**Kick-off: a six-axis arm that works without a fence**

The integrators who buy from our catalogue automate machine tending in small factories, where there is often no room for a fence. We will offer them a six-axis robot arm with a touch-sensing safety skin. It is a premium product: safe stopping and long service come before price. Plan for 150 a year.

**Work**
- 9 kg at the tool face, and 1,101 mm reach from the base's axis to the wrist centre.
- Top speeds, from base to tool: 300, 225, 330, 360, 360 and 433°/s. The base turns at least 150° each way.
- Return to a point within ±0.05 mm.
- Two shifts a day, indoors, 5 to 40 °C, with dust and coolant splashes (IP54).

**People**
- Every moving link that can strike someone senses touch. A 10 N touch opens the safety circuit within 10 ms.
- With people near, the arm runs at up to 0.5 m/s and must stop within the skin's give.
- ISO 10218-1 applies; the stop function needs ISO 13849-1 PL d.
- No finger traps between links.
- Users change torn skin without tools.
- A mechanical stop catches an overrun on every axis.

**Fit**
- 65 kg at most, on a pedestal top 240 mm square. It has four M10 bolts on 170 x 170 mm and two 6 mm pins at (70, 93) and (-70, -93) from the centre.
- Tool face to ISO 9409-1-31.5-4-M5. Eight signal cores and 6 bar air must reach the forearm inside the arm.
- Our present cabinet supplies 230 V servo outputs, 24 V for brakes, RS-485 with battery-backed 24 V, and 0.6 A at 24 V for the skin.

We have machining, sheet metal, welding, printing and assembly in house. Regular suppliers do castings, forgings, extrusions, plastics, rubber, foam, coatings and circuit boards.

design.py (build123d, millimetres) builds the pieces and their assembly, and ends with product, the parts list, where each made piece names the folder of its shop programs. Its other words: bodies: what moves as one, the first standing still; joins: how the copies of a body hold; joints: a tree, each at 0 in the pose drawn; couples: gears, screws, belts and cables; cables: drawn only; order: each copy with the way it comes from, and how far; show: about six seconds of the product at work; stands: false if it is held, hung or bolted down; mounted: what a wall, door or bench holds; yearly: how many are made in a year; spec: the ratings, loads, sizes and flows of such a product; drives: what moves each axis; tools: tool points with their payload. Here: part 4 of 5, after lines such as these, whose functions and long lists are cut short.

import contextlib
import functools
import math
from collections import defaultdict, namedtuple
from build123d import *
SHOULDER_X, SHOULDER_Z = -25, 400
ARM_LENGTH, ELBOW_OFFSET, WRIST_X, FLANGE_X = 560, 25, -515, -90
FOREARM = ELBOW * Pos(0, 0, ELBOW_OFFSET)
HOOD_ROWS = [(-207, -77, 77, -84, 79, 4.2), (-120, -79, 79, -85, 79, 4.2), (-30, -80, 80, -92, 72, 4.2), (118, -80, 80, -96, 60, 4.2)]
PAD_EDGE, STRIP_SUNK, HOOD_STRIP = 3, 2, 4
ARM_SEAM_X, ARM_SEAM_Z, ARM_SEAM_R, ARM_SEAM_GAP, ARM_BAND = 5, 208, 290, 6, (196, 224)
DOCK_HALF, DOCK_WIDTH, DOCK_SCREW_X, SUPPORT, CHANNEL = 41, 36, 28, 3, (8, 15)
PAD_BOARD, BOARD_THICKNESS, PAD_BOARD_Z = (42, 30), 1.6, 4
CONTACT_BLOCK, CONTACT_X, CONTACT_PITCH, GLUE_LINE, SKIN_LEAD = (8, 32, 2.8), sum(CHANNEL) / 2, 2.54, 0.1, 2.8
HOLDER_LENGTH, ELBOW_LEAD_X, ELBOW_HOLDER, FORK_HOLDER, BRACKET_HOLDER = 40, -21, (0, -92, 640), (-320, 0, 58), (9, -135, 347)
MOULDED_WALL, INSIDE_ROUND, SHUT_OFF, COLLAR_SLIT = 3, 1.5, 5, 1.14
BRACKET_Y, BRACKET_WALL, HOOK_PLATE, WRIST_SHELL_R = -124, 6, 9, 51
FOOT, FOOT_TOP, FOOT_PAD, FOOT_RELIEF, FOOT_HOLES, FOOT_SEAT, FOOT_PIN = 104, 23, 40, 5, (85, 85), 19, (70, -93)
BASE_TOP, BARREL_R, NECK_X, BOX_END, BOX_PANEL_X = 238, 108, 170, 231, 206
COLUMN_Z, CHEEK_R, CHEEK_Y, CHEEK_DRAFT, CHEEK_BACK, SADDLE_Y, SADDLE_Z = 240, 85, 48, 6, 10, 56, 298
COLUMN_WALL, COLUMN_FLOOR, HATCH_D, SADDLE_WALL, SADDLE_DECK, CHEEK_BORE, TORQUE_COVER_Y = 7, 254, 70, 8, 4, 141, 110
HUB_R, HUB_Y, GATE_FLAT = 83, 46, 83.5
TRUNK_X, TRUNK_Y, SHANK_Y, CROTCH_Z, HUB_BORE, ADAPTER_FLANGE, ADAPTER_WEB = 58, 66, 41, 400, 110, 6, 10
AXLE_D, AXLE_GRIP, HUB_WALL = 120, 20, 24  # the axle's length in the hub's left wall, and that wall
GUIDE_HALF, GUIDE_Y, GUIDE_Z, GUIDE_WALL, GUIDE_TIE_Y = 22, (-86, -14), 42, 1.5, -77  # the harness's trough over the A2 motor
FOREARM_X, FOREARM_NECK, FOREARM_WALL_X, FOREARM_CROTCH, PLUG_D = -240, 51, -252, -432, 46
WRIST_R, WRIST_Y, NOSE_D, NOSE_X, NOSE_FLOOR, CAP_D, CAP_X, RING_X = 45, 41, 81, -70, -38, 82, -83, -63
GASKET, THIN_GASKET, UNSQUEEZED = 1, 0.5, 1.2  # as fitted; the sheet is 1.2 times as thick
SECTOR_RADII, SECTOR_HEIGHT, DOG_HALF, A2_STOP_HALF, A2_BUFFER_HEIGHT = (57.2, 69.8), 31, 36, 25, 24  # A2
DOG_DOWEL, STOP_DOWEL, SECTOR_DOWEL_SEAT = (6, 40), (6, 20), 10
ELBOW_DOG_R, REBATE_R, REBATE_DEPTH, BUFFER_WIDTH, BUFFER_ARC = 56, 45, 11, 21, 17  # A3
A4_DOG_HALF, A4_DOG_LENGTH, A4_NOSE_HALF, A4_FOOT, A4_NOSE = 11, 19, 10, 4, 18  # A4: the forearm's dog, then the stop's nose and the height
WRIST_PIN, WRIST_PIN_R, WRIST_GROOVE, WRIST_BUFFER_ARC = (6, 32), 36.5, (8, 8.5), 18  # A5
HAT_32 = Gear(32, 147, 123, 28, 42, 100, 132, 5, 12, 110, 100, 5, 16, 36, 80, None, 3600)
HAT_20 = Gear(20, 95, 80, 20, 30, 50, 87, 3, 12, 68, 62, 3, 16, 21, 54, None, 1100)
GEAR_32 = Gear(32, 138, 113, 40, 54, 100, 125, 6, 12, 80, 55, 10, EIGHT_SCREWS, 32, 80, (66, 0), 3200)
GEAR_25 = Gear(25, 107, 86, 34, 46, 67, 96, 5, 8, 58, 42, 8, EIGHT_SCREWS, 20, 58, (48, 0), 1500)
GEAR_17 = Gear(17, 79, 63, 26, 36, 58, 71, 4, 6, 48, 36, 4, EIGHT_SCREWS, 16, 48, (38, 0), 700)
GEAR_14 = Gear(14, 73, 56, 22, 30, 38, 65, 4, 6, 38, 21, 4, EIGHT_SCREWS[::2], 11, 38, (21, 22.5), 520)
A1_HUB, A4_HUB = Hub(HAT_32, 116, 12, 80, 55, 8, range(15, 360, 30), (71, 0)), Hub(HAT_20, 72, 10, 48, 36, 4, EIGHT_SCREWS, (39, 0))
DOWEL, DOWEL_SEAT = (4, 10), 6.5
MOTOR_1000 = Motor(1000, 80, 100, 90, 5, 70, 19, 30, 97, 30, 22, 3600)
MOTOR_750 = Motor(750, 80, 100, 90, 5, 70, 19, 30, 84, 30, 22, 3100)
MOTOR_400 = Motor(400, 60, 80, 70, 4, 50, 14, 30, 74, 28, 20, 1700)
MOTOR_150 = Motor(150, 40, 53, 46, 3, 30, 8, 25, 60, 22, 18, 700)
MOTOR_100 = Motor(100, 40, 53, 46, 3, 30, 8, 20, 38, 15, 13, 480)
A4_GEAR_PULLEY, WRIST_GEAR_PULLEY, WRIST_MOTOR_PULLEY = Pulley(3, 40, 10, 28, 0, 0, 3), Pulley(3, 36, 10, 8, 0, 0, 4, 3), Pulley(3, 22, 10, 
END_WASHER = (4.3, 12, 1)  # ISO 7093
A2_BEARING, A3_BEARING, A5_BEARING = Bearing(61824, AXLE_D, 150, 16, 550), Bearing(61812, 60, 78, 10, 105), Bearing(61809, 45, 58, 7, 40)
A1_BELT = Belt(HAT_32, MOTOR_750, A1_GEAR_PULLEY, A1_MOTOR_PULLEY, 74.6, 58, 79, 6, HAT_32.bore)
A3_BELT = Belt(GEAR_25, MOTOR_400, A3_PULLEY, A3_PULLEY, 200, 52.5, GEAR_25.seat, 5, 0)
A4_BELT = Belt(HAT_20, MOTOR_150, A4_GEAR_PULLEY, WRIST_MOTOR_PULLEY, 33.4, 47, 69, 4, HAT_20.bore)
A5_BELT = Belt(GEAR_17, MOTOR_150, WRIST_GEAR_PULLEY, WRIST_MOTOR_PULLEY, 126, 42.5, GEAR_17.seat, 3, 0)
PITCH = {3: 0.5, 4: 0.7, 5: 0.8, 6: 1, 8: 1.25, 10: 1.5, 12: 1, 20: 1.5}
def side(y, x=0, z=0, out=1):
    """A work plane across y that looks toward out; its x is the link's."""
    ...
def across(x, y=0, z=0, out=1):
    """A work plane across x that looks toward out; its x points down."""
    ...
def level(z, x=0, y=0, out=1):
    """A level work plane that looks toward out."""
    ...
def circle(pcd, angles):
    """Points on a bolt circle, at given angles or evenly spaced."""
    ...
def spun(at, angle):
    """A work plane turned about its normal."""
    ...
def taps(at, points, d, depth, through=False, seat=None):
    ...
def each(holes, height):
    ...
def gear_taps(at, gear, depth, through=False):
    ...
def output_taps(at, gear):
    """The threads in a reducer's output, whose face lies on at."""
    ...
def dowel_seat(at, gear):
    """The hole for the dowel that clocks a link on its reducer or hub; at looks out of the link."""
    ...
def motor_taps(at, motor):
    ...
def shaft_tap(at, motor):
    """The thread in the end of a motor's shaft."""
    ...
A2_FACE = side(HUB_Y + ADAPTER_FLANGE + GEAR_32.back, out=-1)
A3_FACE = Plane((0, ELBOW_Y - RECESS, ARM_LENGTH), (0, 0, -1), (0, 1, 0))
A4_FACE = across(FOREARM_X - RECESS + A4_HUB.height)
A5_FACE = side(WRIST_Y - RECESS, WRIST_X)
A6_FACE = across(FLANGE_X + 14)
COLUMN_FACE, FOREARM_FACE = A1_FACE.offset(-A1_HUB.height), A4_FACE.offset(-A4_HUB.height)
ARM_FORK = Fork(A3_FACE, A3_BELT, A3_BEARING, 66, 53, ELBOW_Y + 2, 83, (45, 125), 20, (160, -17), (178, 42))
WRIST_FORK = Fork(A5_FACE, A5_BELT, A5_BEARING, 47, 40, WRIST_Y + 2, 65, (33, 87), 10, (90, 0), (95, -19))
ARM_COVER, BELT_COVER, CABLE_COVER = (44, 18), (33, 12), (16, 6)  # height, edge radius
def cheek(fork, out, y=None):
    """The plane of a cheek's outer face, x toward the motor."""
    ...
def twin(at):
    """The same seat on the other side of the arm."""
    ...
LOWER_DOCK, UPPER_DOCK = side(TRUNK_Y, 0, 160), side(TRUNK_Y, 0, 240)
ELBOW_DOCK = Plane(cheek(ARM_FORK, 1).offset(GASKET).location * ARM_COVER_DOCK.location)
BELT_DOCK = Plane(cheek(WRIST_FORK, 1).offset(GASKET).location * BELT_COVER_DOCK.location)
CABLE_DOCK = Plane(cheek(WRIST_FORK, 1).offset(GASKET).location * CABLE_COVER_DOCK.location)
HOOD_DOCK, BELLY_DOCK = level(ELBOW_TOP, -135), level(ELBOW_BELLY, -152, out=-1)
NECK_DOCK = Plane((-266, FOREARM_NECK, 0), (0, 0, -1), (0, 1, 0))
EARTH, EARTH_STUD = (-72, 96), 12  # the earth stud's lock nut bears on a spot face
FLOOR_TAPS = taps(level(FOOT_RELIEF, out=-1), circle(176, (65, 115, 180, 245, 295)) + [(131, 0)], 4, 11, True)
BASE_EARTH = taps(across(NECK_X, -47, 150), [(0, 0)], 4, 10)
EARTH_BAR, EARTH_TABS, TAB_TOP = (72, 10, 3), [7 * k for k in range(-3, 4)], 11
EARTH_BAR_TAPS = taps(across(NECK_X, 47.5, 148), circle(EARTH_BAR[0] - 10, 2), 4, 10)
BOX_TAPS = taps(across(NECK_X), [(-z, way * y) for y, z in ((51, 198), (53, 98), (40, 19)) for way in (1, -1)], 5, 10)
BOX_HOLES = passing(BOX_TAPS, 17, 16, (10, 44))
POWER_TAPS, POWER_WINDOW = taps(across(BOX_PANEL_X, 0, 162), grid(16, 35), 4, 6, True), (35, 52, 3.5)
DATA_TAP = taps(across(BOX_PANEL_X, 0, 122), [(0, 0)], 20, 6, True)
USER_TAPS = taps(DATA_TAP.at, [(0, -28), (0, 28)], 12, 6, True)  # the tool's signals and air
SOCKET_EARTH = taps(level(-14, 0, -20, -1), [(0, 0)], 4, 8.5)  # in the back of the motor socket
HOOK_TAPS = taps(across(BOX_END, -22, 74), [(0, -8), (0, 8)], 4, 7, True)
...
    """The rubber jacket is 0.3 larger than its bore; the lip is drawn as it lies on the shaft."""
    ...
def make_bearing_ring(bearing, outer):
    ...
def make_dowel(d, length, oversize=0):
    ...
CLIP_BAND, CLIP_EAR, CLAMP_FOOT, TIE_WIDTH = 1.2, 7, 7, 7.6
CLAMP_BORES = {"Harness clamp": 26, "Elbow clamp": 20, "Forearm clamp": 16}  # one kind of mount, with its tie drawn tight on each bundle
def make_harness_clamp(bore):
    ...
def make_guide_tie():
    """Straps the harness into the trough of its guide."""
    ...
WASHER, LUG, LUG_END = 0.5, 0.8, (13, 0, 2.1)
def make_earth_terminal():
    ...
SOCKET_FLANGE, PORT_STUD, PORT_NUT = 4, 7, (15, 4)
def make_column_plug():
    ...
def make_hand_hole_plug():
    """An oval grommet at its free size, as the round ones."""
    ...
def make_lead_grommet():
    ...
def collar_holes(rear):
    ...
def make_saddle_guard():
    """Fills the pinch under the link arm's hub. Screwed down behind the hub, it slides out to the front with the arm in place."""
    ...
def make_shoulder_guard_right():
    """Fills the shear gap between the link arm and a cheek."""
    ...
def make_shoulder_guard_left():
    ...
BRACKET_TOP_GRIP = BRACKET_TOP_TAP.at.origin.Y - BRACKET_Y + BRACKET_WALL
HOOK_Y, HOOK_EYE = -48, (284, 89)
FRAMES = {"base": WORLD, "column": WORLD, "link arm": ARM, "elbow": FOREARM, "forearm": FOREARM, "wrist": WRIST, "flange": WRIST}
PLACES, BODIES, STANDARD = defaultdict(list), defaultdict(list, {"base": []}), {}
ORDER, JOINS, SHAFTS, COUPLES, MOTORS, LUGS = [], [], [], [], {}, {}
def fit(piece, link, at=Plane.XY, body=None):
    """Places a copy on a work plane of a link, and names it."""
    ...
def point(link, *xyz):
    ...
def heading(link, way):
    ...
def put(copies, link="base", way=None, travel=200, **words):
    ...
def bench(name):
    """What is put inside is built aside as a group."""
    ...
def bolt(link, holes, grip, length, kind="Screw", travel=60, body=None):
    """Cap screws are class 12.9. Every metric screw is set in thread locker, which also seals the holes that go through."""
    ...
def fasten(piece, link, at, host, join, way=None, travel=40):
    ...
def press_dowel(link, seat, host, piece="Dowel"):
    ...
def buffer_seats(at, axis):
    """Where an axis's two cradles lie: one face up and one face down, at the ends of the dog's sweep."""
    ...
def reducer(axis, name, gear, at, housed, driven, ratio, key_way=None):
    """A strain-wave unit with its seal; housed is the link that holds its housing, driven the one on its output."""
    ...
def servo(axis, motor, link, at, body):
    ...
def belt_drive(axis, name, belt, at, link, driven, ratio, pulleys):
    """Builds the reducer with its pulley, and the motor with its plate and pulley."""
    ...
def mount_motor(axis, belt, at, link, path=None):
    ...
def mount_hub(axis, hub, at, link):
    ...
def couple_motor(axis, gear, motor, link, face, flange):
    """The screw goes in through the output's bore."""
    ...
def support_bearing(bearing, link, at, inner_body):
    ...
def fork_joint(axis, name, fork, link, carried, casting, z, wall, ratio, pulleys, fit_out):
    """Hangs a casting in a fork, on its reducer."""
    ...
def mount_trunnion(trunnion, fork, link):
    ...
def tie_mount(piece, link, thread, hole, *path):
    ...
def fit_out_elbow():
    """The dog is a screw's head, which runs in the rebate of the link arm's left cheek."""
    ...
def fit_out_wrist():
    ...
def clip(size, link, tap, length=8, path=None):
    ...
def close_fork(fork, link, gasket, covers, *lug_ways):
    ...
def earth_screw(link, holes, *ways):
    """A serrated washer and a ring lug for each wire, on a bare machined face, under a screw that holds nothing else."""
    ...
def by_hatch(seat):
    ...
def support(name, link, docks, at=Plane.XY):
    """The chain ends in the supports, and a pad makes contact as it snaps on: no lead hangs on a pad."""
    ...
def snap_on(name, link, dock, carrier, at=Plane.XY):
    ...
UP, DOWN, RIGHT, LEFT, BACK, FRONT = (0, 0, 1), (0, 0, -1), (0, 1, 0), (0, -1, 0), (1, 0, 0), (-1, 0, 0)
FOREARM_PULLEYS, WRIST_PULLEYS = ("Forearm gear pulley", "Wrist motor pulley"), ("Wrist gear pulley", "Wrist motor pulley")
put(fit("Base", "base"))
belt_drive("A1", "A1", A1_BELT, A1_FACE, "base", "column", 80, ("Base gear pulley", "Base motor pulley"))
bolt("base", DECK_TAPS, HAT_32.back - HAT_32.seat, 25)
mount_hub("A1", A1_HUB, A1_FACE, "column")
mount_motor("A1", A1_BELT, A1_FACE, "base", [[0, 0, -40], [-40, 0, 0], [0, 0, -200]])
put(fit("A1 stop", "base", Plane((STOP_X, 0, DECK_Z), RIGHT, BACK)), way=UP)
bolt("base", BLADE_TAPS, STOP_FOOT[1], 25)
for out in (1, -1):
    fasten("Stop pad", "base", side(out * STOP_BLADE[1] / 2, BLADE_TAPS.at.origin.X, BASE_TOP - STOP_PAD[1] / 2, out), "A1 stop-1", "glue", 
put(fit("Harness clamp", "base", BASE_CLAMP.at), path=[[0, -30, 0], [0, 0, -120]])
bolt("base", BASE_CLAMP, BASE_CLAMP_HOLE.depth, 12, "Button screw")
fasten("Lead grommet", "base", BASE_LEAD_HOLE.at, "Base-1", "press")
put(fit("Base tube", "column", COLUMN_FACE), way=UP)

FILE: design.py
with bench("column"):
    put(fit("Column", "column"))
    press_dowel("column", COLUMN_DOWEL, "Column-1")
    bolt("column", STOP_TAP, 0, 16)  # its head is the dog, which meets the padded blade at 171 degrees
    put(fit("Harness clamp", "column", COLUMN_CLAMP.at), path=by_hatch(COLUMN_CLAMP.at))
    bolt("column", COLUMN_CLAMP, COLUMN_CLAMP_HOLE.depth, 16, "Button screw")
    fasten("Lead grommet", "column", COLUMN_LEAD_HOLE.at, "Column-1", "press")
    put(fit("Earth terminal", "column", COLUMN_EARTH.at), path=by_hatch(COLUMN_EARTH.at))
    bolt("column", COLUMN_EARTH, COLUMN_EARTH_HOLE.depth, 16, "Button screw")
    put(support_bearing(A2_BEARING, "column", A2_BEARING_SEAT.at.offset(-A2_BEARING_SEAT.depth), "link arm"), path=[[0, 50, 0], [0, 0, 200]])
put("@column", way=UP)
bolt("column", output_taps(COLUMN_FACE, A1_HUB), COLUMN_CENTRE.depth, 22)
JOINS.append([put(fit("Column plug", "column", level(SADDLE_Z)), way=UP, travel=250), "Column-1", "snap"])
put(fit("Saddle guard", "column"), way=FRONT)
bolt("column", SADDLE_TAPS, SADDLE_DECK, 10, "Button screw")

# A2: link arm
with bench("link arm"):
    put(fit("Link arm", "link arm"))
    for hand, seat in (("right", GUARD_TAPS.at), ("left", twin(GUARD_TAPS.at))):
        put(fit(f"Shoulder guard {hand}", "link arm"), "link arm", seat.z_dir)
        bolt("link arm", GUARD_TAPS._replace(at=seat), 2.5, 8, "Button screw")
# The axle waits in its bearing while the arm is lowered, and is then drawn into the hub through the open right cheek.
AXLE = put(fit("Shoulder axle", "link arm", AXLE_SEAT.at), path=[[0, 30, 0], [0, 0, 200]])
put("@link arm", "link arm", UP, aside={AXLE: [0, HUB_Y - CHEEK_Y - AXLE_GRIP, 0]})
JOINS.append([AXLE, "Link arm-1", "glue"])  # retaining compound takes up the play
put(fit("Harness guide", "link arm"), way=RIGHT, travel=240)
bolt("link arm", AXLE_TAP, AXLE_HOLE.depth, 25)
# The finished harness is laid with its plugs through the empty 105 mm bore, and tied into the guide; the drive slides in under it.
JOINS.append([put(fit("Guide tie", "link arm", side(GUIDE_TIE_Y, out=-1)), in_place="tied"), "Harness guide-1", "tie"])
press_dowel("link arm", DOG_DOWELS, "Link arm-1", "Dog dowel")
A2_MOTOR = Plane(A2_FACE.offset(A2_MOTOR_Z).origin, BACK, RIGHT)
reducer("A2", "A2", GEAR_32, A2_FACE, "link arm", "column", -120)
with bench("A2 drive"):
    servo("A2", MOTOR_1000, "link arm", A2_MOTOR, "A2 input")
    put(fit("Shoulder adapter", "link arm", A2_FACE), way=RIGHT)
    bolt("link arm", motor_taps(A2_MOTOR, MOTOR_1000), A2_ADAPTER_HOLES[1].depth, 16)
    put("@A2 reducer", way=RIGHT)
    couple_motor("A2", GEAR_32, MOTOR_1000, "link arm", A2_FACE, A2_MOTOR)
put("@A2 drive", way=RIGHT, travel=280)
A2_GRIP = ADAPTER_FLANGE + GEAR_32.back - GEAR_32.seat
bolt("link arm", HUB_TAPS._replace(points=HUB_TAPS.points[2:-1]), A2_GRIP, 30)
put(fit("A2 dog", "link arm", HUB_TAPS.at.offset(A2_GRIP)), way=RIGHT)
bolt("link arm", HUB_TAPS._replace(points=DOG_POINTS), A2_GRIP + SECTOR_HEIGHT, 60, travel=90)
press_dowel("column", CHEEK_DOWEL, "Column-1")
with bench("torque cover"):
    put(fit("Torque cover", "column", CHEEK_SEAT.at))
    press_dowel("column", dowel_seat(side(A2_FACE.origin.Y, SHOULDER_X, SHOULDER_Z, -1), GEAR_32), "Torque cover-1")
    A2_STOP = Plane(CHEEK_SEAT.at.location * TORQUE_COVER_DOWELS[2].at.location)
    press_dowel("column", A2_STOP_DOWELS._replace(at=A2_STOP), "Torque cover-1", "Stop dowel")
    put(fit("A2 stop", "column", A2_STOP), way=LEFT)
    bolt("column", SECTOR_TAPS._replace(at=Plane(A2_STOP.location * SECTOR_TAPS.at.location)), TORQUE_COVER_HOLES[2].depth, 25)
    for way in (1, -1):
        fasten("Shoulder buffer", "column", spun(A2_STOP.offset(SECTOR_HEIGHT - A2_BUFFER_HEIGHT), way * (A2_STOP_HALF + A2_BUFFER_ARC / 2)), "A2 stop-1", "glue", LEFT)
put("@torque cover", way=RIGHT)
bolt("column", CHEEK_TAPS, 4, 12)
bolt("column", output_taps(side(A2_FACE.origin.Y, SHOULDER_X, SHOULDER_Z, -1), GEAR_32), TORQUE_COVER_HOLES[1].depth, 20)
JOINS.append(["Bearing 61824 outer-1", "Column-1", "glue"])
fasten("Hand hole plug", "column", COLUMN_HAND_HOLE, "Column-1", "snap")
fasten("Hand hole plug", "link arm", ARM_HAND_HOLE, "Link arm-1", "snap")

# A3: elbow housing
for seat in buffer_seats(REBATE.offset(REBATE_DEPTH / 2), "A3"):
    fasten("Buffer", "link arm", seat, "Link arm-1", "glue", RIGHT)
fork_joint("A3", "A3", ARM_FORK, "link arm", "elbow", "Elbow housing", -ELBOW_OFFSET, ELBOW_WALL, -100, ("Elbow pulley",) * 2, fit_out_elbow)
mount_trunnion(fit("Elbow trunnion", "link arm", cheek(ARM_FORK, -1)), ARM_FORK, "link arm")
mount_motor("A3", A3_BELT, A3_FACE, "link arm")

# A4: forearm
belt_drive("A4", "A4", A4_BELT, A4_FACE, "elbow", "forearm", -50, FOREARM_PULLEYS)
with bench("A4 drive"):
    put(fit("Gear carrier", "elbow", CARRIER_SEAT.at))
    put("@A4 gear", "elbow", FRONT)
    GEAR_SCREWS, GEAR_GRIP = gear_taps(CARRIER_SEAT.at.offset(CARRIER_FLOOR), HAT_20, 0), HAT_20.back - HAT_20.seat
    bolt("elbow", GEAR_SCREWS._replace(points=GEAR_SCREWS.points[:4] + GEAR_SCREWS.points[9:]), GEAR_GRIP, 16)
    put(fit("A4 stop", "elbow", spun(GEAR_SCREWS.at.offset(GEAR_GRIP), 180)), "elbow", FRONT)
    bolt("elbow", GEAR_SCREWS._replace(points=GEAR_SCREWS.points[4:9]), GEAR_GRIP + A4_FOOT, 20)
    mount_motor("A4", A4_BELT, A4_FACE, "elbow")
put("@A4 drive", "elbow", FRONT)
bolt("elbow", CARRIER_TAPS, CARRIER_HOLES[1].depth, 25)
mount_hub("A4", A4_HUB, A4_FACE, "forearm")
put(fit("Forearm tube", "forearm", FOREARM_FACE), "forearm", FRONT)
with bench("forearm"):
    put(fit("Forearm", "forearm"))
    press_dowel("forearm", FOREARM_DOWEL, "Forearm-1")
    for way in (1, -1):
        fasten("A4 buffer", "forearm", spun(across(FOREARM_X), way * (A4_DOG_HALF + A4_BUFFER_ARC / 2)), "Forearm-1", "glue")
    tie_mount("Forearm clamp", "forearm", FOREARM_CLAMP, FOREARM_CLAMP_HOLE, (0, 33, 0), (-300, 0, 0))
put("@forearm", "forearm", FRONT)
bolt("forearm", output_taps(FOREARM_FACE, A4_HUB), FOREARM_CENTRE.depth, 16)
JOINS.append([put(fit("Forearm plug", "forearm", across(FOREARM_CROTCH, out=-1)), "forearm", FRONT), "Forearm-1", "snap"])
PORTS = each(PORT_TAPS._replace(points=PORT_POINTS), THIN_GASKET + LID)
with bench("ports"):
    put(fit("Port plate", "forearm", PORT_SEAT.offset(THIN_GASKET)))
    for name, seat in zip(("Signal port", "Air port"), PORTS):
        put(fit(name, "forearm", seat), "forearm", UP, 30)
        put(fit("Port nut", "forearm", seat.offset(-LID - PORT_NUT[1])), "forearm", DOWN, 30)
put(fit("Port gasket", "forearm", PORT_SEAT), "forearm", UP)
put("@ports", "forearm", UP)
bolt("forearm", PORT_TAPS, THIN_GASKET + LID, 8)

# A5: wrist body
fork_joint("A5", "Wrist", WRIST_FORK, "forearm", "wrist", "Wrist body", 0, WRIST_WALL, -50, WRIST_PULLEYS, fit_out_wrist)
fasten("Stop pin", "forearm", each(WRIST_PIN_HOLE, -WRIST_PIN[1])[0], "Forearm-1", "press")
with bench("wrist trunnion"):
    put(fit("Wrist trunnion", "forearm", cheek(WRIST_FORK, -1)))
    fasten("Trunnion liner", "forearm", cheek(WRIST_FORK, -1), "Wrist trunnion-1", "press", RIGHT)
mount_trunnion("@wrist trunnion", WRIST_FORK, "forearm")  # its flange covers the pin
mount_motor("A5", A5_BELT, A5_FACE, "forearm")

# A6: tool flange
A6_MOTOR = Plane((NOSE_FLOOR, 0, 0), LEFT, FRONT)
reducer("A6", "A6", GEAR_14, A6_FACE, "wrist", "flange", -80, LEFT)
with bench("A6 drive"):
    servo("A6", MOTOR_100, "wrist", A6_MOTOR, "A6 input")
    put(fit("Wrist adapter", "wrist", A6_FACE.offset(GEAR_14.back)), "wrist", FRONT)
    bolt("wrist", motor_taps(A6_MOTOR, MOTOR_100), ADAPTER_HOLES[1].depth, 10)
    put("@A6 reducer", "wrist", FRONT)
    couple_motor("A6", GEAR_14, MOTOR_100, "wrist", A6_FACE, A6_MOTOR)
put("@A6 drive", "wrist", FRONT)
bolt("wrist", NOSE_TAPS, ADAPTER + GEAR_14.back - GEAR_14.seat, 22)
WRIST_CLIP_TAP = MOTOR_CLIP_TAP._replace(at=Plane(A6_MOTOR.location * MOTOR_CLIP_TAP.at.location))
clip(WRIST_FORK.clip, "wrist", WRIST_CLIP_TAP, path=[(7, 0, 7), (0, -80, 0)])
with bench("flange"):
    put(fit("Tool flange", "flange", output_taps(A6_FACE, GEAR_14).at))
    press_dowel("flange", FLANGE_DOWEL._replace(at=A6_FACE), "Tool flange-1")
put("@flange", "wrist", FRONT)
bolt("flange", output_taps(A6_FACE, GEAR_14), FLANGE_HOLES[2].depth, 12)
for holes, way in zip(SHELL_TAPS, (1, -1)):
    put(fit("Wrist shell", "wrist", level(0, out=way)), path=[heading("wrist", (0, 0, way * 46)), heading("wrist", (-150, 0, 0))])
    bolt("wrist", holes, 3, 8)
put(fit("Wrist ring", "wrist"), "wrist", FRONT)
with bench("cap"):
    put(fit("Seal cap", "wrist", NOSE_SEAT.at))
    JOINS.append([put(fit("Lip seal 40", "wrist", across(CAP_X + 2)), "wrist", BACK), "Seal cap-1", "press"])
put("@cap", "wrist", FRONT)
for holes in CAP_TAPS:
    bolt("wrist", holes, 6, 12, "Button screw")

# Covers and rear box
close_fork(ARM_FORK, "link arm", "Arm gasket", ("Arm cover", "Arm cover"), DOWN, FRONT)
close_fork(WRIST_FORK, "forearm", "Wrist gasket", ("Belt cover", "Cable cover"), BACK, (1, 0, 2))
for name, gasket, link, holes in (("Elbow lid", "Lid gasket", "elbow", LID_TAPS), ("Elbow lid", "Lid gasket", "elbow", BELT_LID_TAPS), ("Floor plate", "Floor gasket", "base", FLOOR_TAPS)):
    put(fit(gasket, link, holes.at), link, holes.at.z_dir)
    put(fit(name, link, holes.at.offset(THIN_GASKET)), link, holes.at.z_dir)
    bolt(link, holes, THIN_GASKET + LID, 10, "Button screw")
ONWARD_LUG, BASE_LUG = earth_screw("base", BASE_EARTH, RIGHT, UP)
put([fit("Serrated washer", "base", seat) for seat in each(EARTH_BAR_TAPS, 0)], way=BACK)
put(fit("Earth bar", "base", EARTH_BAR_TAPS.at.offset(WASHER)), way=BACK)
bolt("base", EARTH_BAR_TAPS, WASHER + EARTH_BAR[2], 12, "Button screw")
with bench("rear box"):
    put(fit("Rear box", "base"))
    put(fit("Motor socket", "base", POWER_TAPS.at), way=BACK)
    bolt("base", POWER_TAPS, SOCKET_FLANGE, 10, "Button screw")
    put([fit(name, "base", at) for name, at in zip(("Data socket", "Signal socket", "Air socket"), [DATA_TAP.at, *each(USER_TAPS, 0)])], way=BACK)
    SOCKET_LUG, BAR_LUG = earth_screw("base", SOCKET_EARTH._replace(at=Plane(POWER_TAPS.at.location * SOCKET_EARTH.at.location)), LEFT, UP)
    put(fit("Resolver board", "base", BOARD_TAPS.at), way=FRONT)
    bolt("base", BOARD_TAPS, BOARD_THICKNESS, 8)
put(fit("Box gasket", "base", Plane.YZ.offset(NECK_X)), way=BACK)
put("@rear box", way=BACK)
bolt("base", BOX_TAPS, GASKET + BOX_HOLES.depth, 25, travel=120)
put(fit("Box holder", "base"), way=BACK)
bolt("base", HOOK_TAPS, HOOK_PLATE, 16, "Button screw")
with bench("earth stud"):
    put(fit("Screw M5x25", "base", level(FOOT_SEAT + EARTH_STUD, *EARTH)))
    put(fit("Earth nut", "base", level(FOOT_SEAT, *EARTH)), way=DOWN)
put("@earth stud", path=[[0, 0, 30], [-100, 100, 0]])

# Guards
put(fit("Front collar", "base", Plane((0, 0, 0), FRONT, UP)), way=FRONT)
put(fit("Rear collar", "base"), way=BACK, travel=320)
STANDARD["Tapping screw 3.5x19"] = {"bought": "TAPPING 3.5x19"}
put([fit("Tapping screw 3.5x19", "base", at) for at in each(collar_holes(True)._replace(at=Plane.YZ), COLLAR_SLIT / 2 + MOULDED_WALL)], way=BACK, travel=120)
JOINS.extend([["Front collar-1", "Base-1", "clamp"], ["Rear collar-1", "Base-1", "clamp"]])
put(fit("Column bracket", "column"), way=LEFT)
bolt("column", BRACKET_TAPS, BRACKET_TAPS.at.origin.Y - BRACKET_Y + BRACKET_WALL, 25, "Button screw")
bolt("column", BRACKET_TOP_TAP, BRACKET_TOP_GRIP, 16, "Button screw")

# Skin, from the bottom up
for link, tap in zip(("link arm", "link arm", "elbow", "elbow", "forearm"), SKIN_CLIPS.values()):
    clip(SKIN_LEAD, link, tap)
for hand, seat in (("right", lambda dock: dock), ("left", twin)):
    carrier = support(f"Arm support {hand}", "link arm", [seat(LOWER_DOCK), seat(UPPER_DOCK)])
    outward = seat(LOWER_DOCK).z_dir
    fasten("Seam strip", "link arm", Plane((ARM_SEAM_X * (1 - outward.Y), 0, 0), (outward.Y, 0, 0), UP), carrier, "glue", outward, 200)
    snap_on(f"Lower arm pad {hand}", "link arm", seat(LOWER_DOCK), carrier)
    snap_on(f"Upper arm pad {hand}", "link arm", seat(UPPER_DOCK), carrier)
    snap_on(f"Elbow pad {hand}", "link arm", seat(ELBOW_DOCK), support(f"Elbow support {hand}", "link arm", [seat(ELBOW_DOCK)], seat(ELBOW_DOCK)))
snap_on("Hood pad", "elbow", HOOD_DOCK, support("Hood support", "elbow", [HOOD_DOCK]))

fasten("Hood strip", "elbow", Plane.YZ.offset(HOOD_ROWS[0][0] - HOOD_STRIP), "Hood pad-1", "glue", UP, 200)
snap_on("Belly pad", "elbow", BELLY_DOCK, support("Pad support", "elbow", [BELLY_DOCK], BELLY_DOCK))
for dock, way in ((NECK_DOCK, 1), (twin(NECK_DOCK), -1)):
    snap_on("Neck pad", "forearm", dock, support("Pad support", "forearm", [dock], dock), level(0, out=way))
for hand, dock in (("right", BELT_DOCK), ("left", twin(CABLE_DOCK))):
    snap_on(f"Fork pad {hand}", "forearm", dock, support(f"Fork support {hand}", "forearm", [dock]))
put(fit("Cable holder", "forearm", Plane(FORK_HOLDER, RIGHT, UP)), "forearm", UP)
bolt("forearm", FORK_HOLDER_TAP, 6, 14)
for link, seat in (("link arm", Plane(ELBOW_HOLDER, RIGHT, UP)), ("column", Plane(BRACKET_HOLDER, BACK, LEFT))):
    put(fit("Cable holder", link, seat), link, seat.z_dir)
    bolt(link, taps(seat, [(0, 0)], 3.5, 0), 6, 16, "Tapping screw")


# ================================================================ harness
# Each stretch runs from one motor's branch to the next. A station is (link, x, y, z), and where the bundle lies flat also the way of its width.
# Between its two tie mounts the bundle has 400 mm in which to twist with A1; the loop round the back of the column pays out for A2.
# It is gripped on both sides of every further joint. Loops in the elbow and the forearm leave it 350 mm for A3 and 525 mm for A4, or 290 degrees a metre.
# All leads are torsion-rated robot cable for 105 C, and the hose is PA12 tube that bears 10 bar at 100 C.
HARNESS = {
    "A1": [("base", 150, 34, 108, UP), ("base", 110, 47, 104, UP), ("base", 62, 48, 98, UP)],
    "A2": [("base", 28, 66, 83), ("base", 0, 76, 72), ("base", -34, 66, 66), ("base", -52, 32, 64), ("base", -32, 4, 76), ("base", -5, 0, 108), ("base", 0, 0, 148), ("column", 0, 0, 225), ("column", 0, 0, 254),
           ("column", -17, 21, 275, (-1, -1, 0)), ("column", -20, 52, 273), ("column", 8, 70, 272), ("column", 52, 58, 270), ("column", 78, 18, 268), ("column", 72, -36, 269), ("column", 28, -73, 277),
           ("column", -18, -82, 302), ("column", -60, -88, 345), ("column", -85, -95, 388), ("link arm", -54, -100, 20), ("link arm", -25, -101, 47)],
    "A3": [*(("link arm", 0, y, GUIDE_Z + 7, FRONT) for y in (-80, -66, -44, -32)), ("link arm", 0, -20, 50, FRONT), ("link arm", 0, -4, 57, FRONT), ("link arm", 0, 5, 76), ("link arm", 0, 2, 120), ("link arm", 0, -10, 190), ("link arm", 0, -26, 260)],
    "A4": [("link arm", 0, -43, 321), ("link arm", 0, -73, 355), *(("link arm", 0, -94.2, z) for z in (386, 400, 416)), ("link arm", 0, -102, 470), ("link arm", 0, -104, 525), ("link arm", 0, -92, 551), ("link arm", 0, -68, 560),
           ("elbow", 0, -42, -25), ("elbow", -10, -16, -36), ("elbow", -2, 6, -57), ("elbow", 26, 19, -61), ("elbow", 48, 26, -48), *(("elbow", 52, 27, z) for z in (-32, -18)), ("elbow", 44, 22, 4), ("elbow", 16, 10, 18)],
    "A5": [("elbow", -24, 0, 14), ("elbow", -64, 0, 2), ("elbow", -104, 0, 0), ("elbow", -165, 0, 0), ("forearm", -215, 0, 0), ("forearm", -250, 0, 0), ("forearm", -266, 0, 1), ("forearm", -286, 6, 14), ("forearm", -298, 27, 17),
           ("forearm", -305, 34, -10), ("forearm", -312, 14, -33), ("forearm", -319, -17, -30), *(("forearm", -322, -30, z) for z in (-8, 8)), ("forearm", -330, -27, 23)],
    "A6": [("forearm", -351, -27, 29), ("forearm", -373, -41, 14), ("forearm", -388, -59, 12), ("forearm", -406, -70, 12), *(("forearm", x, -71.2, 12) for x in (-419, -431)), ("forearm", -484, -73.6, 11)],
}
# Each lead's place in the round and in the flat bundle: a motor's power lead, then its resolver lead.
LANES = {"A1": [(None, (-27, -1.5)), (None, (-21.2, -1.5))], "A2": [((8.2, 4.2), (21, -1.5)), ((-4.6, -8.9), (-13, 1.5))],
         "A3": [((-6.8, 4), (0, -2.3)), ((-7.7, -1.4), (-15, -3))], "A4": [((0.7, -7), (5.8, -2.8)), ((5.3, -5.3), (10.8, -3))],
         "A5": [((-3.5, -4.1), (-5.8, -2.8)), ((2.6, 2.5), (3.6, 2.3))], "A6": [((-2.2, 0.9), (-8, 2)), ((1.6, -2.1), (8.5, 1.7))]}
SIGNAL_LANE, AIR_LANE, EARTH_LANE, SKIN_LANE = ((-1.6, 5.6), (-3.2, 2.3)), ((5.7, -0.6), (15.3, -3.3)), ((11, -0.7), (13, 1.2)), ((-10.5, 1.2), (-17, 1.4))
BOND_LANES = ((2, 6.1), (0.1, 4.3)), ((8.1, -3), (0, 0))  # the bonding wires take these in turn
# A power lead has three phases and earth of 0.75, 0.5 or 0.25 mm2, and a brake pair. A resolver lead has four screened pairs: three for the resolver and one for the thermal protector.
POWER_LEAD = {1000: 6.5, 750: 6.5, 400: 6, 150: 5, 100: 5}
RESOLVER_LEAD, SIGNAL_LEAD, AIR_HOSE, EARTH_WIRE, BOND_WIRE, EARTH_CORE = 4.6, 4.2, 4, 3, 2.5, 1.6
# From the bundle to a motor's plugs
BRANCHES = {"A1": [("base", 18, 40, 60), ("base", 2, 18, 34)], "A2": [("link arm", 20, -104, 53), ("link arm", 53, -98, 32)], "A4": [("elbow", -16, 16, 6), ("elbow", -42, 34, -20)], "A5": [("forearm", -340, -10, 29), ("forearm", -342, 4, 14), ("forearm", -346, -8, -2)]}
# Between their two clips the A6 leads are a preformed coil, 520 mm long, which A5 winds and unwinds by a third of a turn.
COIL_R, COIL_PITCH, COIL_TURNS, COIL_Y = 15.2, 10, 4.5, -73
RESOLVER_PLUGS = [(x, y) for x in (-26, 26) for y in (-18, 0, 18)]
DATA_PLUG = (0, 31)


def cable(d, finish, stops, taut=2):
    """A cable through (link, x, y, z); the tauter it is, the more the longer leg sets its way at each stop."""
    places = [Vector(point(*stop)) for stop in stops]
    legs = [(b - a) * (b - a).length ** (taut - 1) for a, b in zip(places, places[1:])]
    ways = [(a + b).normalized() for a, b in zip(legs[:1] + legs, legs + legs[-1:])]
    return {"d": d, "finish": finish, "through": [[stop[0], [round(v, 2) for v in place], [round(v, 3) for v in way]] for stop, place, way in zip(stops, places, ways)]}


def on(link, at, *xyz):
    return (link, *at.from_local_coords(xyz))


def along(link, *points):
    return [(link, *xyz) for xyz in points]


def in_lane(axis, lane):
    """A lead's stops in the bundle, as far as an axis's branch."""
    trunk = [station for stretch in HARNESS.values() for station in stretch]
    places, stops, width = [Vector(point(*station[:4])) for station in trunk], [], None
    legs = [(b - a).normalized() for a, b in zip(places, places[1:])]
    for (link, _, _, _, *flat), place, before, after in zip(trunk[:trunk.index(HARNESS[axis][-1]) + 1], places, legs[:1] + legs, legs + legs[-1:]):
        way = before + after
        width = way.cross(Vector(heading(link, *flat)) if flat else width).cross(way).normalized()
        stops.append((link, *(FRAMES[link].inverse() * Plane(place, width, way).location * Pos(*lane[bool(flat)])).position))
    return stops


def socket_poles(number, aside=0):
    """Where a motor's lead ends behind the motor socket."""
    return on("base", POWER_TAPS.at, 9 - 18 * (number % 2), 12 * (number // 2) - 6 + aside, SOCKET_EARTH.at.origin.Z - aside)


def between(first, last, lane):
    """A lead's stops in the bundle between two stations, each given as (axis, number)."""
    trunk = [station for stretch in HARNESS.values() for station in stretch]
    start, end = (trunk.index(HARNESS[axis][number]) for axis, number in (first, last))
    return in_lane(last[0], lane)[start:end + 1]


def wrist_coil(radius, lag, place):
    """Through the A5 trunnion. A lead lies lag behind the first, and outside it until there is room; place is where it lies in the clip on the A6 motor."""
    stops = []
    for k in range(round(8 * COIL_TURNS) - 1):
        lead = COIL_PITCH * k / 8
        (x, z), = circle(2 * (radius + math.sqrt(max(lag ** 2 - lead ** 2, 0))), [90 + 45 * k])
        link = "forearm" if k < 4 * COIL_TURNS else "wrist"
        stops.append((link, *(FRAMES[link].inverse() * FOREARM * Pos(WRIST_X + x, COIL_Y + max(lead - lag, 0), z)).position))
    return stops + [on("wrist", WRIST_CLIP_TAP.at, WRIST_FORK.clip / 2 + CLIP_EAR + place[0], end, WRIST_FORK.clip / 2 + CLIP_BAND + place[1]) for end in (-4.5, 4.5)]


def motor_lead(axis, power):
    number, (_, link, flange, motor) = list(HARNESS).index(axis), MOTORS[axis]
    if power:
        stops = [socket_poles(number)]
    else:
        stops = [on("base", BOARD_TAPS.at, *RESOLVER_PLUGS[number], height) for height in (BOARD_THICKNESS, 22)]
    x, y, z = motor_plug(motor, 1 if power else -1)
    stops += in_lane(axis, LANES[axis][not power]) + [(body, u, v, w + (3 if power else -3)) for body, u, v, w in BRANCHES.get(axis, [])]
    if axis == "A6":
        stops += wrist_coil(COIL_R, 0, (0.3, -2.3)) if power else wrist_coil(COIL_R, COIL_PITCH / 2, (0.3, 2.5))
        stops += along("wrist", (2, -25, -14), (10, -28, -4), (17, -29, 3)) if power else along("wrist", (1, -29, -19.5), (13, -30, -17), (20, -29, -10))
    stops += [on(link, flange, x + motor.frame / 5, y, z), on(link, flange, x, y, z)]
    return cable(POWER_LEAD[motor.watts] if power else RESOLVER_LEAD, "orange plastic" if power else "green plastic", stops, 0)


def tool_line(k, lane):
    """From the rear box to its port on the forearm."""
    socket, port = each(USER_TAPS, 0)[k], PORTS[k]
    return [on("base", socket, 0, 0, -10), on("base", socket, 0, 0, -26), *in_lane("A5", lane), on("forearm", port, 4, -6, -21), on("forearm", port, 0, 0, -PORT_STUD)]


def lug(link, k):
    """A wire's first two stops, out of a lug."""
    end, _, height = LUG_END
    return [on(link, LUGS[link][k], *LUG_END), on(link, LUGS[link][k], end + 5, 0, height + (7 if link == "elbow" else 2))]


def bar_tab(k):
    """A wire's last two stops, onto a tab of the earth bar."""
    return [on("base", EARTH_BAR_TAPS.at, EARTH_TABS[k], y, WASHER + TAB_TOP + rise) for y, rise in ((-9, 4), (0, 0))]


# Protective earth runs from the motor socket to the base's own screw and on to the column, and to the bar on which the six motor leads' earth cores end.
EARTH_LEADS = [[on("base", SOCKET_LUG, *LUG_END), ("base", 189, -42, 170), ("base", 183, -45, 181), ("base", 174, -47, 175), on("base", BASE_LUG, *LUG_END)],
               [on("base", ONWARD_LUG, *LUG_END), ("base", 171, -20, 146), *in_lane("A2", EARTH_LANE)[:13], on("column", COLUMN_EARTH.at, 13, 0, -COLUMN_EARTH.depth)],
               [on("base", BAR_LUG, *LUG_END), ("base", 188, -12, 185), ("base", 188, 18, 184), *bar_tab(0)]]
EARTH_CORES = [[socket_poles(number), socket_poles(number, 5), *bar_tab(1 + 3 * (1 - number % 2) + number // 2)] for number in range(len(HARNESS))]
# From the column a bonding wire of 1 mm2 crosses each joint with the harness, to the earth screw of the next casting.
BONDS = [[on("column", COLUMN_EARTH.at, -13, 0, -COLUMN_EARTH.depth), ("column", -65, 48, 268), ("column", -56, 46, 281), ("column", -36, 50, 283), *between(("A2", 11), ("A4", 0), BOND_LANES[0]), ("link arm", 4, -70, 348), ("link arm", 14, -88, 358), ("link arm", 30, -90, 354), *lug("link arm", 0)[::-1]],
         [*lug("link arm", 1), *between(("A4", 2), ("A4", -2), BOND_LANES[1]), ("elbow", 14, 20, 4), *lug("elbow", 0)[::-1]],
         [*lug("elbow", 1), *between(("A4", -6), ("A6", 2), BOND_LANES[0]), ("forearm", -391, -68, -6), *lug("forearm", 0)[::-1]],
         [*lug("forearm", 1), *along("forearm", (-412, -72, 6), (-420, -72, 9), (-431, -72, 9), (-488, -73.5, 7)), *wrist_coil(COIL_R - 4.2, 0, (-3.6, 0.3)),
          *along("wrist", (2, -22, -19), (18, -21, -22), (28, -8, -17), (30, 14, -9)), *lug("wrist", 0)[::-1]]]
DATA_LEAD = [on("base", DATA_TAP.at, 0, 0, -10), on("base", DATA_TAP.at, 0, 0, -28), ("base", 152, 16, 94), on("base", BOARD_TAPS.at, *DATA_PLUG, 20), on("base", BOARD_TAPS.at, *DATA_PLUG, BOARD_THICKNESS)]


# ================================================================ the skin's chain
# A tail runs from a support's contact block along its channel; lane -1 comes in and lane 1 goes on, but the other way round at the chain's first pad and at the hood.
TAIL_X, TAIL_Y = CONTACT_X + CONTACT_BLOCK[0] / 2, CONTACT_BLOCK[1] / 2  # it leaves the block's side or its end


def arm_tail(dock, hand, lane):
    z = dock.origin.Z + 1.6 * lane - sum(CHANNEL) / 2
    return [("link arm", x, hand * y, z) for x, y in ((TAIL_X, 67.5), (24, 67.5), (42, 67.5), (54, 62.8), (59.5, 46))]


def elbow_tail(hand, lane):
    z = ELBOW_DOCK.origin.Z - sum(CHANNEL) / 2 + 1.6 * lane
    return [("link arm", x, hand * y, z) for x, y in ((TAIL_Y, 129.5), (40, 129.5), (54, 124), (60.5, 107), (62.3, 56))]


def neck_tail(hand, lane):
    x = NECK_DOCK.origin.X + 1.6 * lane - hand * sum(CHANNEL) / 2
    return [("forearm", x, hand * 52.5, z) for z in (-TAIL_X, -24, -39)]


def fork_tail(hand, lane):
    dock, edge = (BELT_DOCK, BELT_COVER[1]) if hand > 0 else (CABLE_DOCK, CABLE_COVER[1])
    top, z = dock.origin.Y, 1.6 * lane - sum(CHANNEL) / 2
    run = ((dock.origin.X + (TAIL_X if hand > 0 else TAIL_Y), top + 1.5), (-352 - edge, top + 1.5), (-348.8, top - edge), (-347, 60), (-338, 52.6))
    return [("forearm", x, hand * y, z) for x, y in run]


def level_tail(dock, lane, reach):
    return [on("elbow", dock, x, sum(CHANNEL) / 2 + 1.6 * lane, 1.5) for x in (TAIL_X, reach)]


EYE_Y = BRACKET_HOLDER[1] - HOLDER_LENGTH + 5
SKIN_CHAIN = [
    # From the connection module over the box holder, with the harness through A1, and in a loop behind the shoulder
    along("base", (362, HOOK_Y, 58), (316, HOOK_Y - 6, 60), (292, HOOK_Y - 12, 78), (HOOK_EYE[0], HOOK_Y - 5, HOOK_EYE[1]), (HOOK_EYE[0], HOOK_Y + 7, HOOK_EYE[1]), (282, -26, 120), (258, -6, 194), (222, 0, 219), (186, -8, 226), (148, -28, 218),
          (134, -26, 226), (133, -12, 237), (134, 0, 224), (134, 0, 200), (142, 14, 150))
    + in_lane("A2", SKIN_LANE)[1:19] + along("column", (12, -86, 308), (BRACKET_HOLDER[0], -97, 327), (BRACKET_HOLDER[0], -108, 331), (BRACKET_HOLDER[0], -131, 331), (BRACKET_HOLDER[0], EYE_Y + 10, 332), (BRACKET_HOLDER[0], EYE_Y, 339), (BRACKET_HOLDER[0], EYE_Y, 355), (BRACKET_HOLDER[0] + 5, EYE_Y, 365)) + along("link arm", (150, -128, 54), (198, -80, 155), (205, -30, 228), (172, -5, 253), (122, 0, 244), (98, 0, 241), (73, 0, 238), (61.5, 0, 226), (60.5, -3.7, 209), (60.5, -3.7, 197), (60, -12, 174), (60, -30, 152)) + arm_tail(LOWER_DOCK, -1, 1)[::-1],
    arm_tail(LOWER_DOCK, -1, -1) + arm_tail(LOWER_DOCK, 1, -1)[::-1],
    arm_tail(LOWER_DOCK, 1, 1) + along("link arm", (60, 30, 153), (60, 6, 190), (60.3, 5, 218), (60, 16, 227)) + arm_tail(UPPER_DOCK, 1, -1)[::-1],
    arm_tail(UPPER_DOCK, 1, 1) + arm_tail(UPPER_DOCK, -1, -1)[::-1],
    arm_tail(UPPER_DOCK, -1, 1) + along("link arm", (60, -25, 234), (60, -4, 258), (60, 0, 275), (63, 0, 385), (62, -12, 408), (62, -42, 418), (62, -52, 438)) + elbow_tail(-1, -1)[::-1],
    elbow_tail(-1, 1) + along("link arm", (64.5, -52, 438), (65, -44, 415), (65, -22, 404), (65, 22, 404), (65, 44, 415), (63.5, 52, 438)) + elbow_tail(1, -1)[::-1],
    # The loop over the elbow
    elbow_tail(1, 1)[:-1] + along("link arm", (61.5, 70, 450), (63, 60.5, 459), (64.5, 60, 480), *((x, 60, ARM_LENGTH + z) for x, z in circle(137.6, (0, 25, 50, 75))), (1, 60, 629), (-7.7, 67, 629.4), (-8.4, 75, 629.2), (-9, 83, 629.8), (-16, 90, 635), (ELBOW_LEAD_X, 92, 646), (ELBOW_LEAD_X - 3, 92, 661))
    + along("elbow", (22, 91, 104), (15, 88, 136), (-3, 84, 163), (-32, 79, 171), (-66, 72, 148), (-94, 63, 106), (-106, 56, 72), (-109, 52, 57.5), (-109.6, 45, 55.5), (-109.6, 35, 56.4), (-109.8, 21, 55.5)) + level_tail(HOOD_DOCK, 1, 19.5)[::-1],
    level_tail(HOOD_DOCK, -1, 22) + along("elbow", (-104.5, 18, 55.5), (-104.5, 36, 55.5), (-104.5, 46, 54.8), (-106, 52, 44), (-108, 52, -52), (-108, 43, -62.5), (-108, -3, -62.5)) + level_tail(BELLY_DOCK, -1, 39)[::-1],
    # The loop under A4
    level_tail(BELLY_DOCK, 1, 39) + along("elbow", (-108, -22, -62.5), (-118, -36, -62.5), (-168, -38.4, -62.5), (-182, -38.4, -63.4), (-196, -38.4, -62.5), (-207, -38.4, -63), (-214, -40, -76), (-219, -40, -140))
    + along("forearm", (-228, -30, -175), (-235, -7, -185), (-238, 18, -176), (-234, 28, -145), (-219, 28, -92), (-217.5, 28, -58), (-225, 30, -49), (-240, 34, -51.2), (-256.5, 34.5, -51.7), (-267.5, 34.5, -51.7), (-276, 41, -50.6), (-279, 49.5, -47)) + neck_tail(1, -1)[::-1],
    neck_tail(1, 1) + along("forearm", (-285, 51, -45), (-300, 52.5, -37)) + fork_tail(1, -1)[::-1],
    fork_tail(1, 1) + along("forearm", (-330, 52.5, -22), (-328, 52.5, -38), (-328, 49.5, -48), (-328, 38, -51.3), (-328, -38, -51.3), (-328, -49.5, -48), (-328, -52.5, -38), (-330, -52.5, -22)) + fork_tail(-1, -1)[::-1],
    fork_tail(-1, 1) + along("forearm", (-300, -52.5, -37), (-285, -51, -45), (-262, -51, -45)) + neck_tail(-1, -1)[::-1],
]


# ================================================================ parts list
def made(material, finish, *names):
    return {name: {"folder": name.lower().replace(" ", "_"), "material": material, "finish": finish} for name in names}


def handed(*names):
    return [f"{name} {hand}" for name in names for hand in ("right", "left")]


def threads(holes):
    return [{"male": False, "d": holes.d, "pitch": PITCH[holes.d], "from": list(mouth.origin), "to": list(floor.origin)} for mouth, floor in zip(each(holes, 0), each(holes, -holes.depth))]


def bought(name, material, finish, grams, **words):
    return {"bought": name, "material": material, "finish": finish, "grams": round(grams, 1), **words}


def stud(d, length):
    return [{"male": True, "d": d, "pitch": PITCH[d], "from": [0, 0, 0], "to": [0, 0, -length]}]


BLUE = "#23689c plastic"
PIECES = {
    **made("aluminium A356", "black paint", "Base", "Rear box"),
    **made("aluminium A356", "white paint", "Column", "Link arm", "Elbow housing", "Forearm", "Wrist body", "Arm cover", "Belt cover", "Cable cover"),
    **made("aluminium 6061-T6", "white paint", "Torque cover"),
    **made("aluminium 6061-T6", "black paint", "Seal cap", "Gear carrier"),
    **made("aluminium 6061-T6", "aluminium", "Shoulder adapter", "Wrist adapter", "Base gear pulley", "Base motor pulley", "Elbow pulley", "Forearm gear pulley", *WRIST_PULLEYS, "A1 motor block", "A4 motor block"),
    **made("aluminium 7075-T6", "aluminium", "Shoulder axle", "Elbow trunnion", "Wrist trunnion", "A2 dog", "A2 stop", "A4 stop"),
    **made("alloy steel 42CrMo4", "blackened steel", "Tool flange", "A1 hub", "A4 hub"),
    **made("structural steel S355", "zinc steel", "A1 stop"),
    **made("acetal (POM)", "white plastic", "Base tube", "Forearm tube", "Trunnion liner"),
    **made("mild steel S235", "zinc steel", "A3 motor plate", "A5 motor plate"),
    **made("aluminium 5052-H32", "aluminium", "A1 motor plate", "A4 motor plate"),
    **made("aluminium 5052-H32", "black paint", "Floor plate"),
    **made("aluminium 5052-H32", "white paint", "Elbow lid", "Port plate"),
    **made("rubber NBR", "black rubber", "Arm gasket", "Wrist gasket", "Box gasket", "Floor gasket", "Lid gasket", "Port gasket", "Stop pad"),
    **made("FR4", "green plastic", "Pad board", "Resolver board"),
    **made("foam", "white paint", *handed("Lower arm pad", "Upper arm pad", "Elbow pad", "Fork pad"), "Hood pad", "Belly pad", "Neck pad"),
    **made("foam", "black rubber", "Seam strip", "Hood strip"),
    **made("ABS", "black plastic", *handed("Arm support", "Elbow support", "Fork support"), "Hood support"),
    **made("PA12", "black plastic", "Pad support", "Pad base", "Cable holder", "Column bracket", "Box holder", "Harness guide", "Shoulder buffer", "Buffer", "A4 buffer", "Wrist buffer"),
    **made("ABS", BLUE, "Front collar", "Rear collar", "Wrist shell"),
    **made("PETG", BLUE, "Saddle guard"),
    **made("PA12", BLUE, *handed("Shoulder guard"), "Wrist ring"),
    **STANDARD,
    "Dowel": {"bought": "ISO2338 {}x{}".format(*DOWEL)},
    "Stop pin": bought("hardened dowel pin with extraction thread, ISO 8735 {} x {}".format(*WRIST_PIN), "steel", "steel", 6),
    **{name: bought("hardened dowel pin ISO 8734 {} m6 x {}".format(*size), "steel", "steel", 0.22 * size[1]) for name, size in (("Dog dowel", DOG_DOWEL), ("Stop dowel", STOP_DOWEL))},
    "End washer": bought("large washer ISO 7093 {} x {} x {}".format(*END_WASHER), "steel", "zinc steel", 0.8),
    "Hand hole plug": bought("oval blanking grommet for a {} x {} mm hole".format(*HAND_HOLE), "rubber NBR", "white rubber", 11),
    "Lead grommet": bought(f"slit cable grommet for a {BASE_LEAD_HOLE.d} mm hole", "rubber NBR", "black rubber", 0.5),
    "Earth nut": {"bought": "ISO4032 M5"},
    "Forearm plug": bought(f"blanking grommet for a {PLUG_D} mm hole", "rubber NBR", "white rubber", 11),
    "Column plug": bought(f"blanking grommet for a {HATCH_D} mm hole", "rubber NBR", "white rubber", 20),
    "Earth terminal": bought("earth terminal, M4, with two 6.3 x 0.8 tabs for locking receptacles", "brass", "brass", 5, threads=threads(COLUMN_EARTH._replace(at=Plane.XY))),
    "Earth lug": bought("crimp ring lug DIN 46234 4-2.5", "copper", "nickel", 1),
    "Earth bar": bought(f"earth bar with {len(EARTH_TABS)} tabs 4.8 x 0.8 for locking receptacles", "brass", "nickel", 20),
    "Serrated washer": bought("serrated lock washer DIN 6798 A 4.3", "spring steel", "zinc steel", 0.1),
    **{name: bought(f"cable tie mount with an M4 brass insert and a {TIE_WIDTH} mm tie, on a {bore} mm bundle", "PA6", "black plastic", 5, threads=threads(BASE_CLAMP._replace(at=Plane.XY))) for name, bore in CLAMP_BORES.items()},
    "Guide tie": bought(f"cable tie {TIE_WIDTH} x 200, heat stabilised for 125 C", "PA6", "black plastic", 2),
    **{f"Clip {fork.clip}": bought(f"cable P-clip {fork.clip} mm for an M4 screw", "PA6", "black plastic", 1) for fork in (ARM_FORK, WRIST_FORK)},
    f"Clip {SKIN_LEAD}": bought(f"cable P-clip 2.5 mm for an M4 screw, spread by a {SKIN_LEAD} mm lead", "PA6", "black plastic", 0.4),
    "Contact block": bought(f"spring-pin connector, 2 x 6 gold-plated pins at {CONTACT_PITCH} mm, solder cups, 2 A a pin", "PBT", "black plastic", 1),
    "Motor socket": bought("motor socket X30, size 6 B bulkhead housing with gasket and a 24 DD insert, 24 poles and an M4 earth screw, 250 V AC 10 A", "aluminium", "dark grey paint", 150, threads=threads(SOCKET_EARTH)),
    "Data socket": bought("data socket X31, M20 with O-ring, 12 poles, 60 V 4 A", "brass", "nickel", 45, threads=stud(DATA_TAP.d, 10)),
    "Signal socket": bought("panel plug M12 with O-ring, 8 poles, 30 V 2 A", "brass", "nickel", 15, threads=stud(USER_TAPS.d, 10)),
    "Signal port": bought("angled panel socket M12 with O-ring, 8 poles, 30 V 2 A", "brass", "nickel", 25, threads=stud(PORT_THREAD, PORT_STUD)),
    "Air socket": bought("push-in bulkhead fitting M12 for 4 mm hose, 10 bar", "brass", "nickel", 15, threads=stud(USER_TAPS.d, 10)),
    "Air port": bought("angled push-in bulkhead fitting M12 with O-ring for 4 mm hose, 10 bar", "brass", "nickel", 25, threads=stud(PORT_THREAD, PORT_STUD)),
    "Port nut": bought(f"lock nut M{PORT_THREAD} x 1, {PORT_NUT[0]} across flats", "brass", "nickel", 3, threads=threads(taps(level(PORT_NUT[1]), [(0, 0)], PORT_THREAD, PORT_NUT[1]))),
    "Check valve": bought("silicone duckbill check valve, 5 mm flange, opens at 2 mbar", "silicone", "white rubber", 0.1),
    "Pump": bought("piezo micro blower 20 x 20, 20 Vpp 0.2 W", "PBT", "black plastic", 2),
}
for motor in (MOTOR_1000, MOTOR_750, MOTOR_400, MOTOR_150, MOTOR_100):
    unit = f"AC servo motor {motor.watts} W 230 V, {motor.frame} mm frame, 3000 rpm (6000 at most), with 24 V holding brake, resolver and thermal protector" + ", short build, to order" * (motor is MOTOR_100)
    PIECES[f"Stator {motor.watts} W"] = bought(unit, "steel", "black paint", 0.55 * motor.grams, threads=[thread for holes in stator_taps(motor) for thread in threads(holes)])
    PIECES[f"Rotor {motor.watts} W"] = bought(unit, "steel", "steel", 0.2 * motor.grams, threads=threads(shaft_tap(Plane.XY, motor)))
    for part, finish, share in (("Brake", "dark grey paint", 0.19), ("Resolver", "black plastic", 0.06)):
        PIECES[f"{part} {motor.watts} W"] = bought(unit, "steel", finish, share * motor.grams)
for name, gear, kind in (("A1", HAT_32, "80:1, hat type, hollow shaft"), ("A2", GEAR_32, "120:1"), ("A3", GEAR_25, "100:1, input shaft"), ("A4", HAT_20, "50:1, hat type, hollow shaft"), ("Wrist", GEAR_17, "50:1, input shaft"), ("A6", GEAR_14, "80:1")):
    unit = f"strain wave reducer size {gear.size}, {kind}, with crossed-roller output bearing"
    housing, output, generator = (gear.grams * share for share in ((0.5, 0.34, 0.16) if gear.spline < gear.out else (0.68, 0.2, 0.12)))
    PIECES[f"{name} gear housing"] = bought(unit, "steel", "steel", housing)
    PIECES[f"{name} flexspline"] = bought(unit, "steel", "steel", output, threads=threads(output_taps(Plane.XY, gear)))
    PIECES[f"{name} wave generator"] = bought(unit, "steel", "steel", generator)
PIECES["Wrist wave generator"]["threads"] = threads(end_tap(WRIST_GEAR_PULLEY, pulley_seats(A5_BELT)[0]))
for d in (110, 80, 68, 58, 48, 40, 38):
    PIECES[f"Lip seal {d}"] = bought(f"radial shaft seal {d} x {d + 2 * SEAL[0]} x {SEAL[1]} NBR", "rubber NBR", "black rubber", d / 8)
for bearing in (A2_BEARING, A3_BEARING, A5_BEARING):
    for ring, share in (("outer", 0.55), ("inner", 0.45)):
        PIECES[f"Bearing {bearing.code} {ring}"] = bought(f"ball bearing {bearing.code}-2RS, {bearing.bore} x {bearing.od} x {bearing.width}", "steel", "steel", share * bearing.grams)
for axis, belt in (("A1", A1_BELT), ("A3", A3_BELT), ("A4", A4_BELT), ("A5", A5_BELT)):
    PIECES[f"{axis} belt"] = bought(f"timing belt HTD {belt_length(belt)}-{belt.driven.pitch}M-{belt.driven.width - 1}", "rubber CR", "black rubber", belt_length(belt) * belt.driven.pitch / 110)

def copies(name, piece):
    return [place * piece for place in PLACES[name]]


if __name__ == "__main__":
    assembly = Compound(children=[
        *copies("Base", make_base()),  # Base
        *copies("A1 gear housing", make_gear_housing(HAT_32, belt=A1_BELT)),  # A1 gear housing
        *copies("A1 flexspline", make_gear_output(HAT_32)),  # A1 flexspline
        *copies("A1 wave generator", make_wave_generator(HAT_32, belt=A1_BELT)),  # A1 wave generator
        *copies("Lip seal 80", make_seal(80)),  # Lip seal 80
        *copies("Base gear pulley", make_base_gear_pulley()),  # Base gear pulley
        *copies("Stator 750 W", make_stator(MOTOR_750)),  # Stator 750 W
        *copies("Rotor 750 W", make_rotor(MOTOR_750)),  # Rotor 750 W
        *copies("Brake 750 W", make_brake(MOTOR_750)),  # Brake 750 W
        *copies("Resolver 750 W", make_resolver(MOTOR_750)),  # Resolver 750 W
        *copies("A1 motor plate", make_a1_motor_plate()),  # A1 motor plate
        *copies("Base motor pulley", make_base_motor_pulley()),  # Base motor pulley
        *copies("Lip seal 110", make_seal(110)),  # Lip seal 110
        *copies("A1 hub", make_a1_hub()),  # A1 hub
        *copies("A1 motor block", make_a1_motor_block()),  # A1 motor block
        *copies("A1 stop", make_a1_stop()),  # A1 stop
        *copies("Lead grommet", make_lead_grommet()),  # Lead grommet
        *copies("A1 belt", make_belt(A1_BELT)),  # A1 belt
        *copies("Stop pad", make_stop_pad()),  # Stop pad
        *copies("Harness clamp", make_harness_clamp(CLAMP_BORES["Harness clamp"])),  # Harness clamp
        *copies("Elbow clamp", make_harness_clamp(CLAMP_BORES["Elbow clamp"])),  # Elbow clamp
        *copies("Forearm clamp", make_harness_clamp(CLAMP_BORES["Forearm clamp"])),  # Forearm clamp
        *copies("Base tube", make_base_tube()),  # Base tube
        *copies("Column", make_column()),  # Column
        *copies("Earth terminal", make_earth_terminal()),  # Earth terminal
        *copies("Bearing 61824 outer", make_bearing_ring(A2_BEARING, True)),  # Bearing 61824 outer
        *copies("Bearing 61824 inner", make_bearing_ring(A2_BEARING, False)),  # Bearing 61824 inner
        *copies("Column plug", make_column_plug()),  # Column plug
        *copies("Saddle guard", make_saddle_guard()),  # Saddle guard
        *copies("Link arm", make_link_arm()),  # Link arm
        *copies("Shoulder guard right", make_shoulder_guard_right()),  # Shoulder guard right
        *copies("Shoulder guard left", make_shoulder_guard_left()),  # Shoulder guard left
        *copies("A2 gear housing", make_gear_housing(GEAR_32, motor=MOTOR_1000)),  # A2 gear housing
        *copies("A2 flexspline", make_gear_output(GEAR_32)),  # A2 flexspline
        *copies("A2 wave generator", make_wave_generator(GEAR_32, motor=MOTOR_1000)),  # A2 wave generator
        *copies("Shoulder axle", make_shoulder_axle()),  # Shoulder axle
        *copies("Torque cover", make_torque_cover()),  # Torque cover
        *copies("Stator 1000 W", make_stator(MOTOR_1000)),  # Stator 1000 W
        *copies("Rotor 1000 W", make_rotor(MOTOR_1000)),  # Rotor 1000 W
        *copies("Brake 1000 W", make_brake(MOTOR_1000)),  # Brake 1000 W
        *copies("Resolver 1000 W", make_resolver(MOTOR_1000)),  # Resolver 1000 W
        *copies("Shoulder adapter", make_shoulder_adapter()),  # Shoulder adapter
        *copies("Harness guide", make_harness_guide()),  # Harness guide
        *copies("Guide tie", make_guide_tie()),  # Guide tie
        *copies("Dog dowel", make_dowel(*DOG_DOWEL, 0.012)),  # Dog dowel
        *copies("Stop dowel", make_dowel(*STOP_DOWEL, 0.012)),  # Stop dowel
        *copies("Shoulder buffer", make_shoulder_buffer()),  # Shoulder buffer
        *copies("A2 dog", make_a2_dog()),  # A2 dog
        *copies("A2 stop", make_a2_stop()),  # A2 stop
        *copies("Buffer", make_buffer()),  # Buffer
        *copies("Hand hole plug", make_hand_hole_plug()),  # Hand hole plug
        *copies("Elbow housing", make_elbow_housing()),  # Elbow housing
        *copies("Bearing 61812 outer", make_bearing_ring(A3_BEARING, True)),  # Bearing 61812 outer
        *copies("Bearing 61812 inner", make_bearing_ring(A3_BEARING, False)),  # Bearing 61812 inner
        *copies("A3 gear housing", make_gear_housing(GEAR_25, belt=A3_BELT)),  # A3 gear housing
        *copies("A3 flexspline", make_gear_output(GEAR_25)),  # A3 flexspline
        *copies("A3 wave generator", make_wave_generator(GEAR_25, belt=A3_BELT)),  # A3 wave generator
        *copies("Lip seal 58", make_seal(58)),  # Lip seal 58
        *copies("Elbow pulley", make_elbow_pulley()),  # Elbow pulley
        *copies("Stator 400 W", make_stator(MOTOR_400)),  # Stator 400 W
        *copies("Rotor 400 W", make_rotor(MOTOR_400)),  # Rotor 400 W
        *copies("Brake 400 W", make_brake(MOTOR_400)),  # Brake 400 W
        *copies("Resolver 400 W", make_resolver(MOTOR_400)),  # Resolver 400 W
        *copies("A3 motor plate", make_a3_motor_plate()),  # A3 motor plate
        *copies("Elbow trunnion", make_elbow_trunnion()),  # Elbow trunnion
        *copies("A3 belt", make_belt(A3_BELT)),  # A3 belt
        *copies("Wrist gear housing", make_gear_housing(GEAR_17, belt=A5_BELT)),  # Wrist gear housing
        *copies("Wrist flexspline", make_gear_output(GEAR_17)),  # Wrist flexspline
        *copies("Wrist wave generator", make_wave_generator(GEAR_17, belt=A5_BELT)),  # Wrist wave generator
        *copies("Lip seal 48", make_seal(48)),  # Lip seal 48
        *copies("Wrist gear pulley", make_wrist_gear_pulley()),  # Wrist gear pulley
        *copies("Stator 150 W", make_stator(MOTOR_150)),  # Stator 150 W
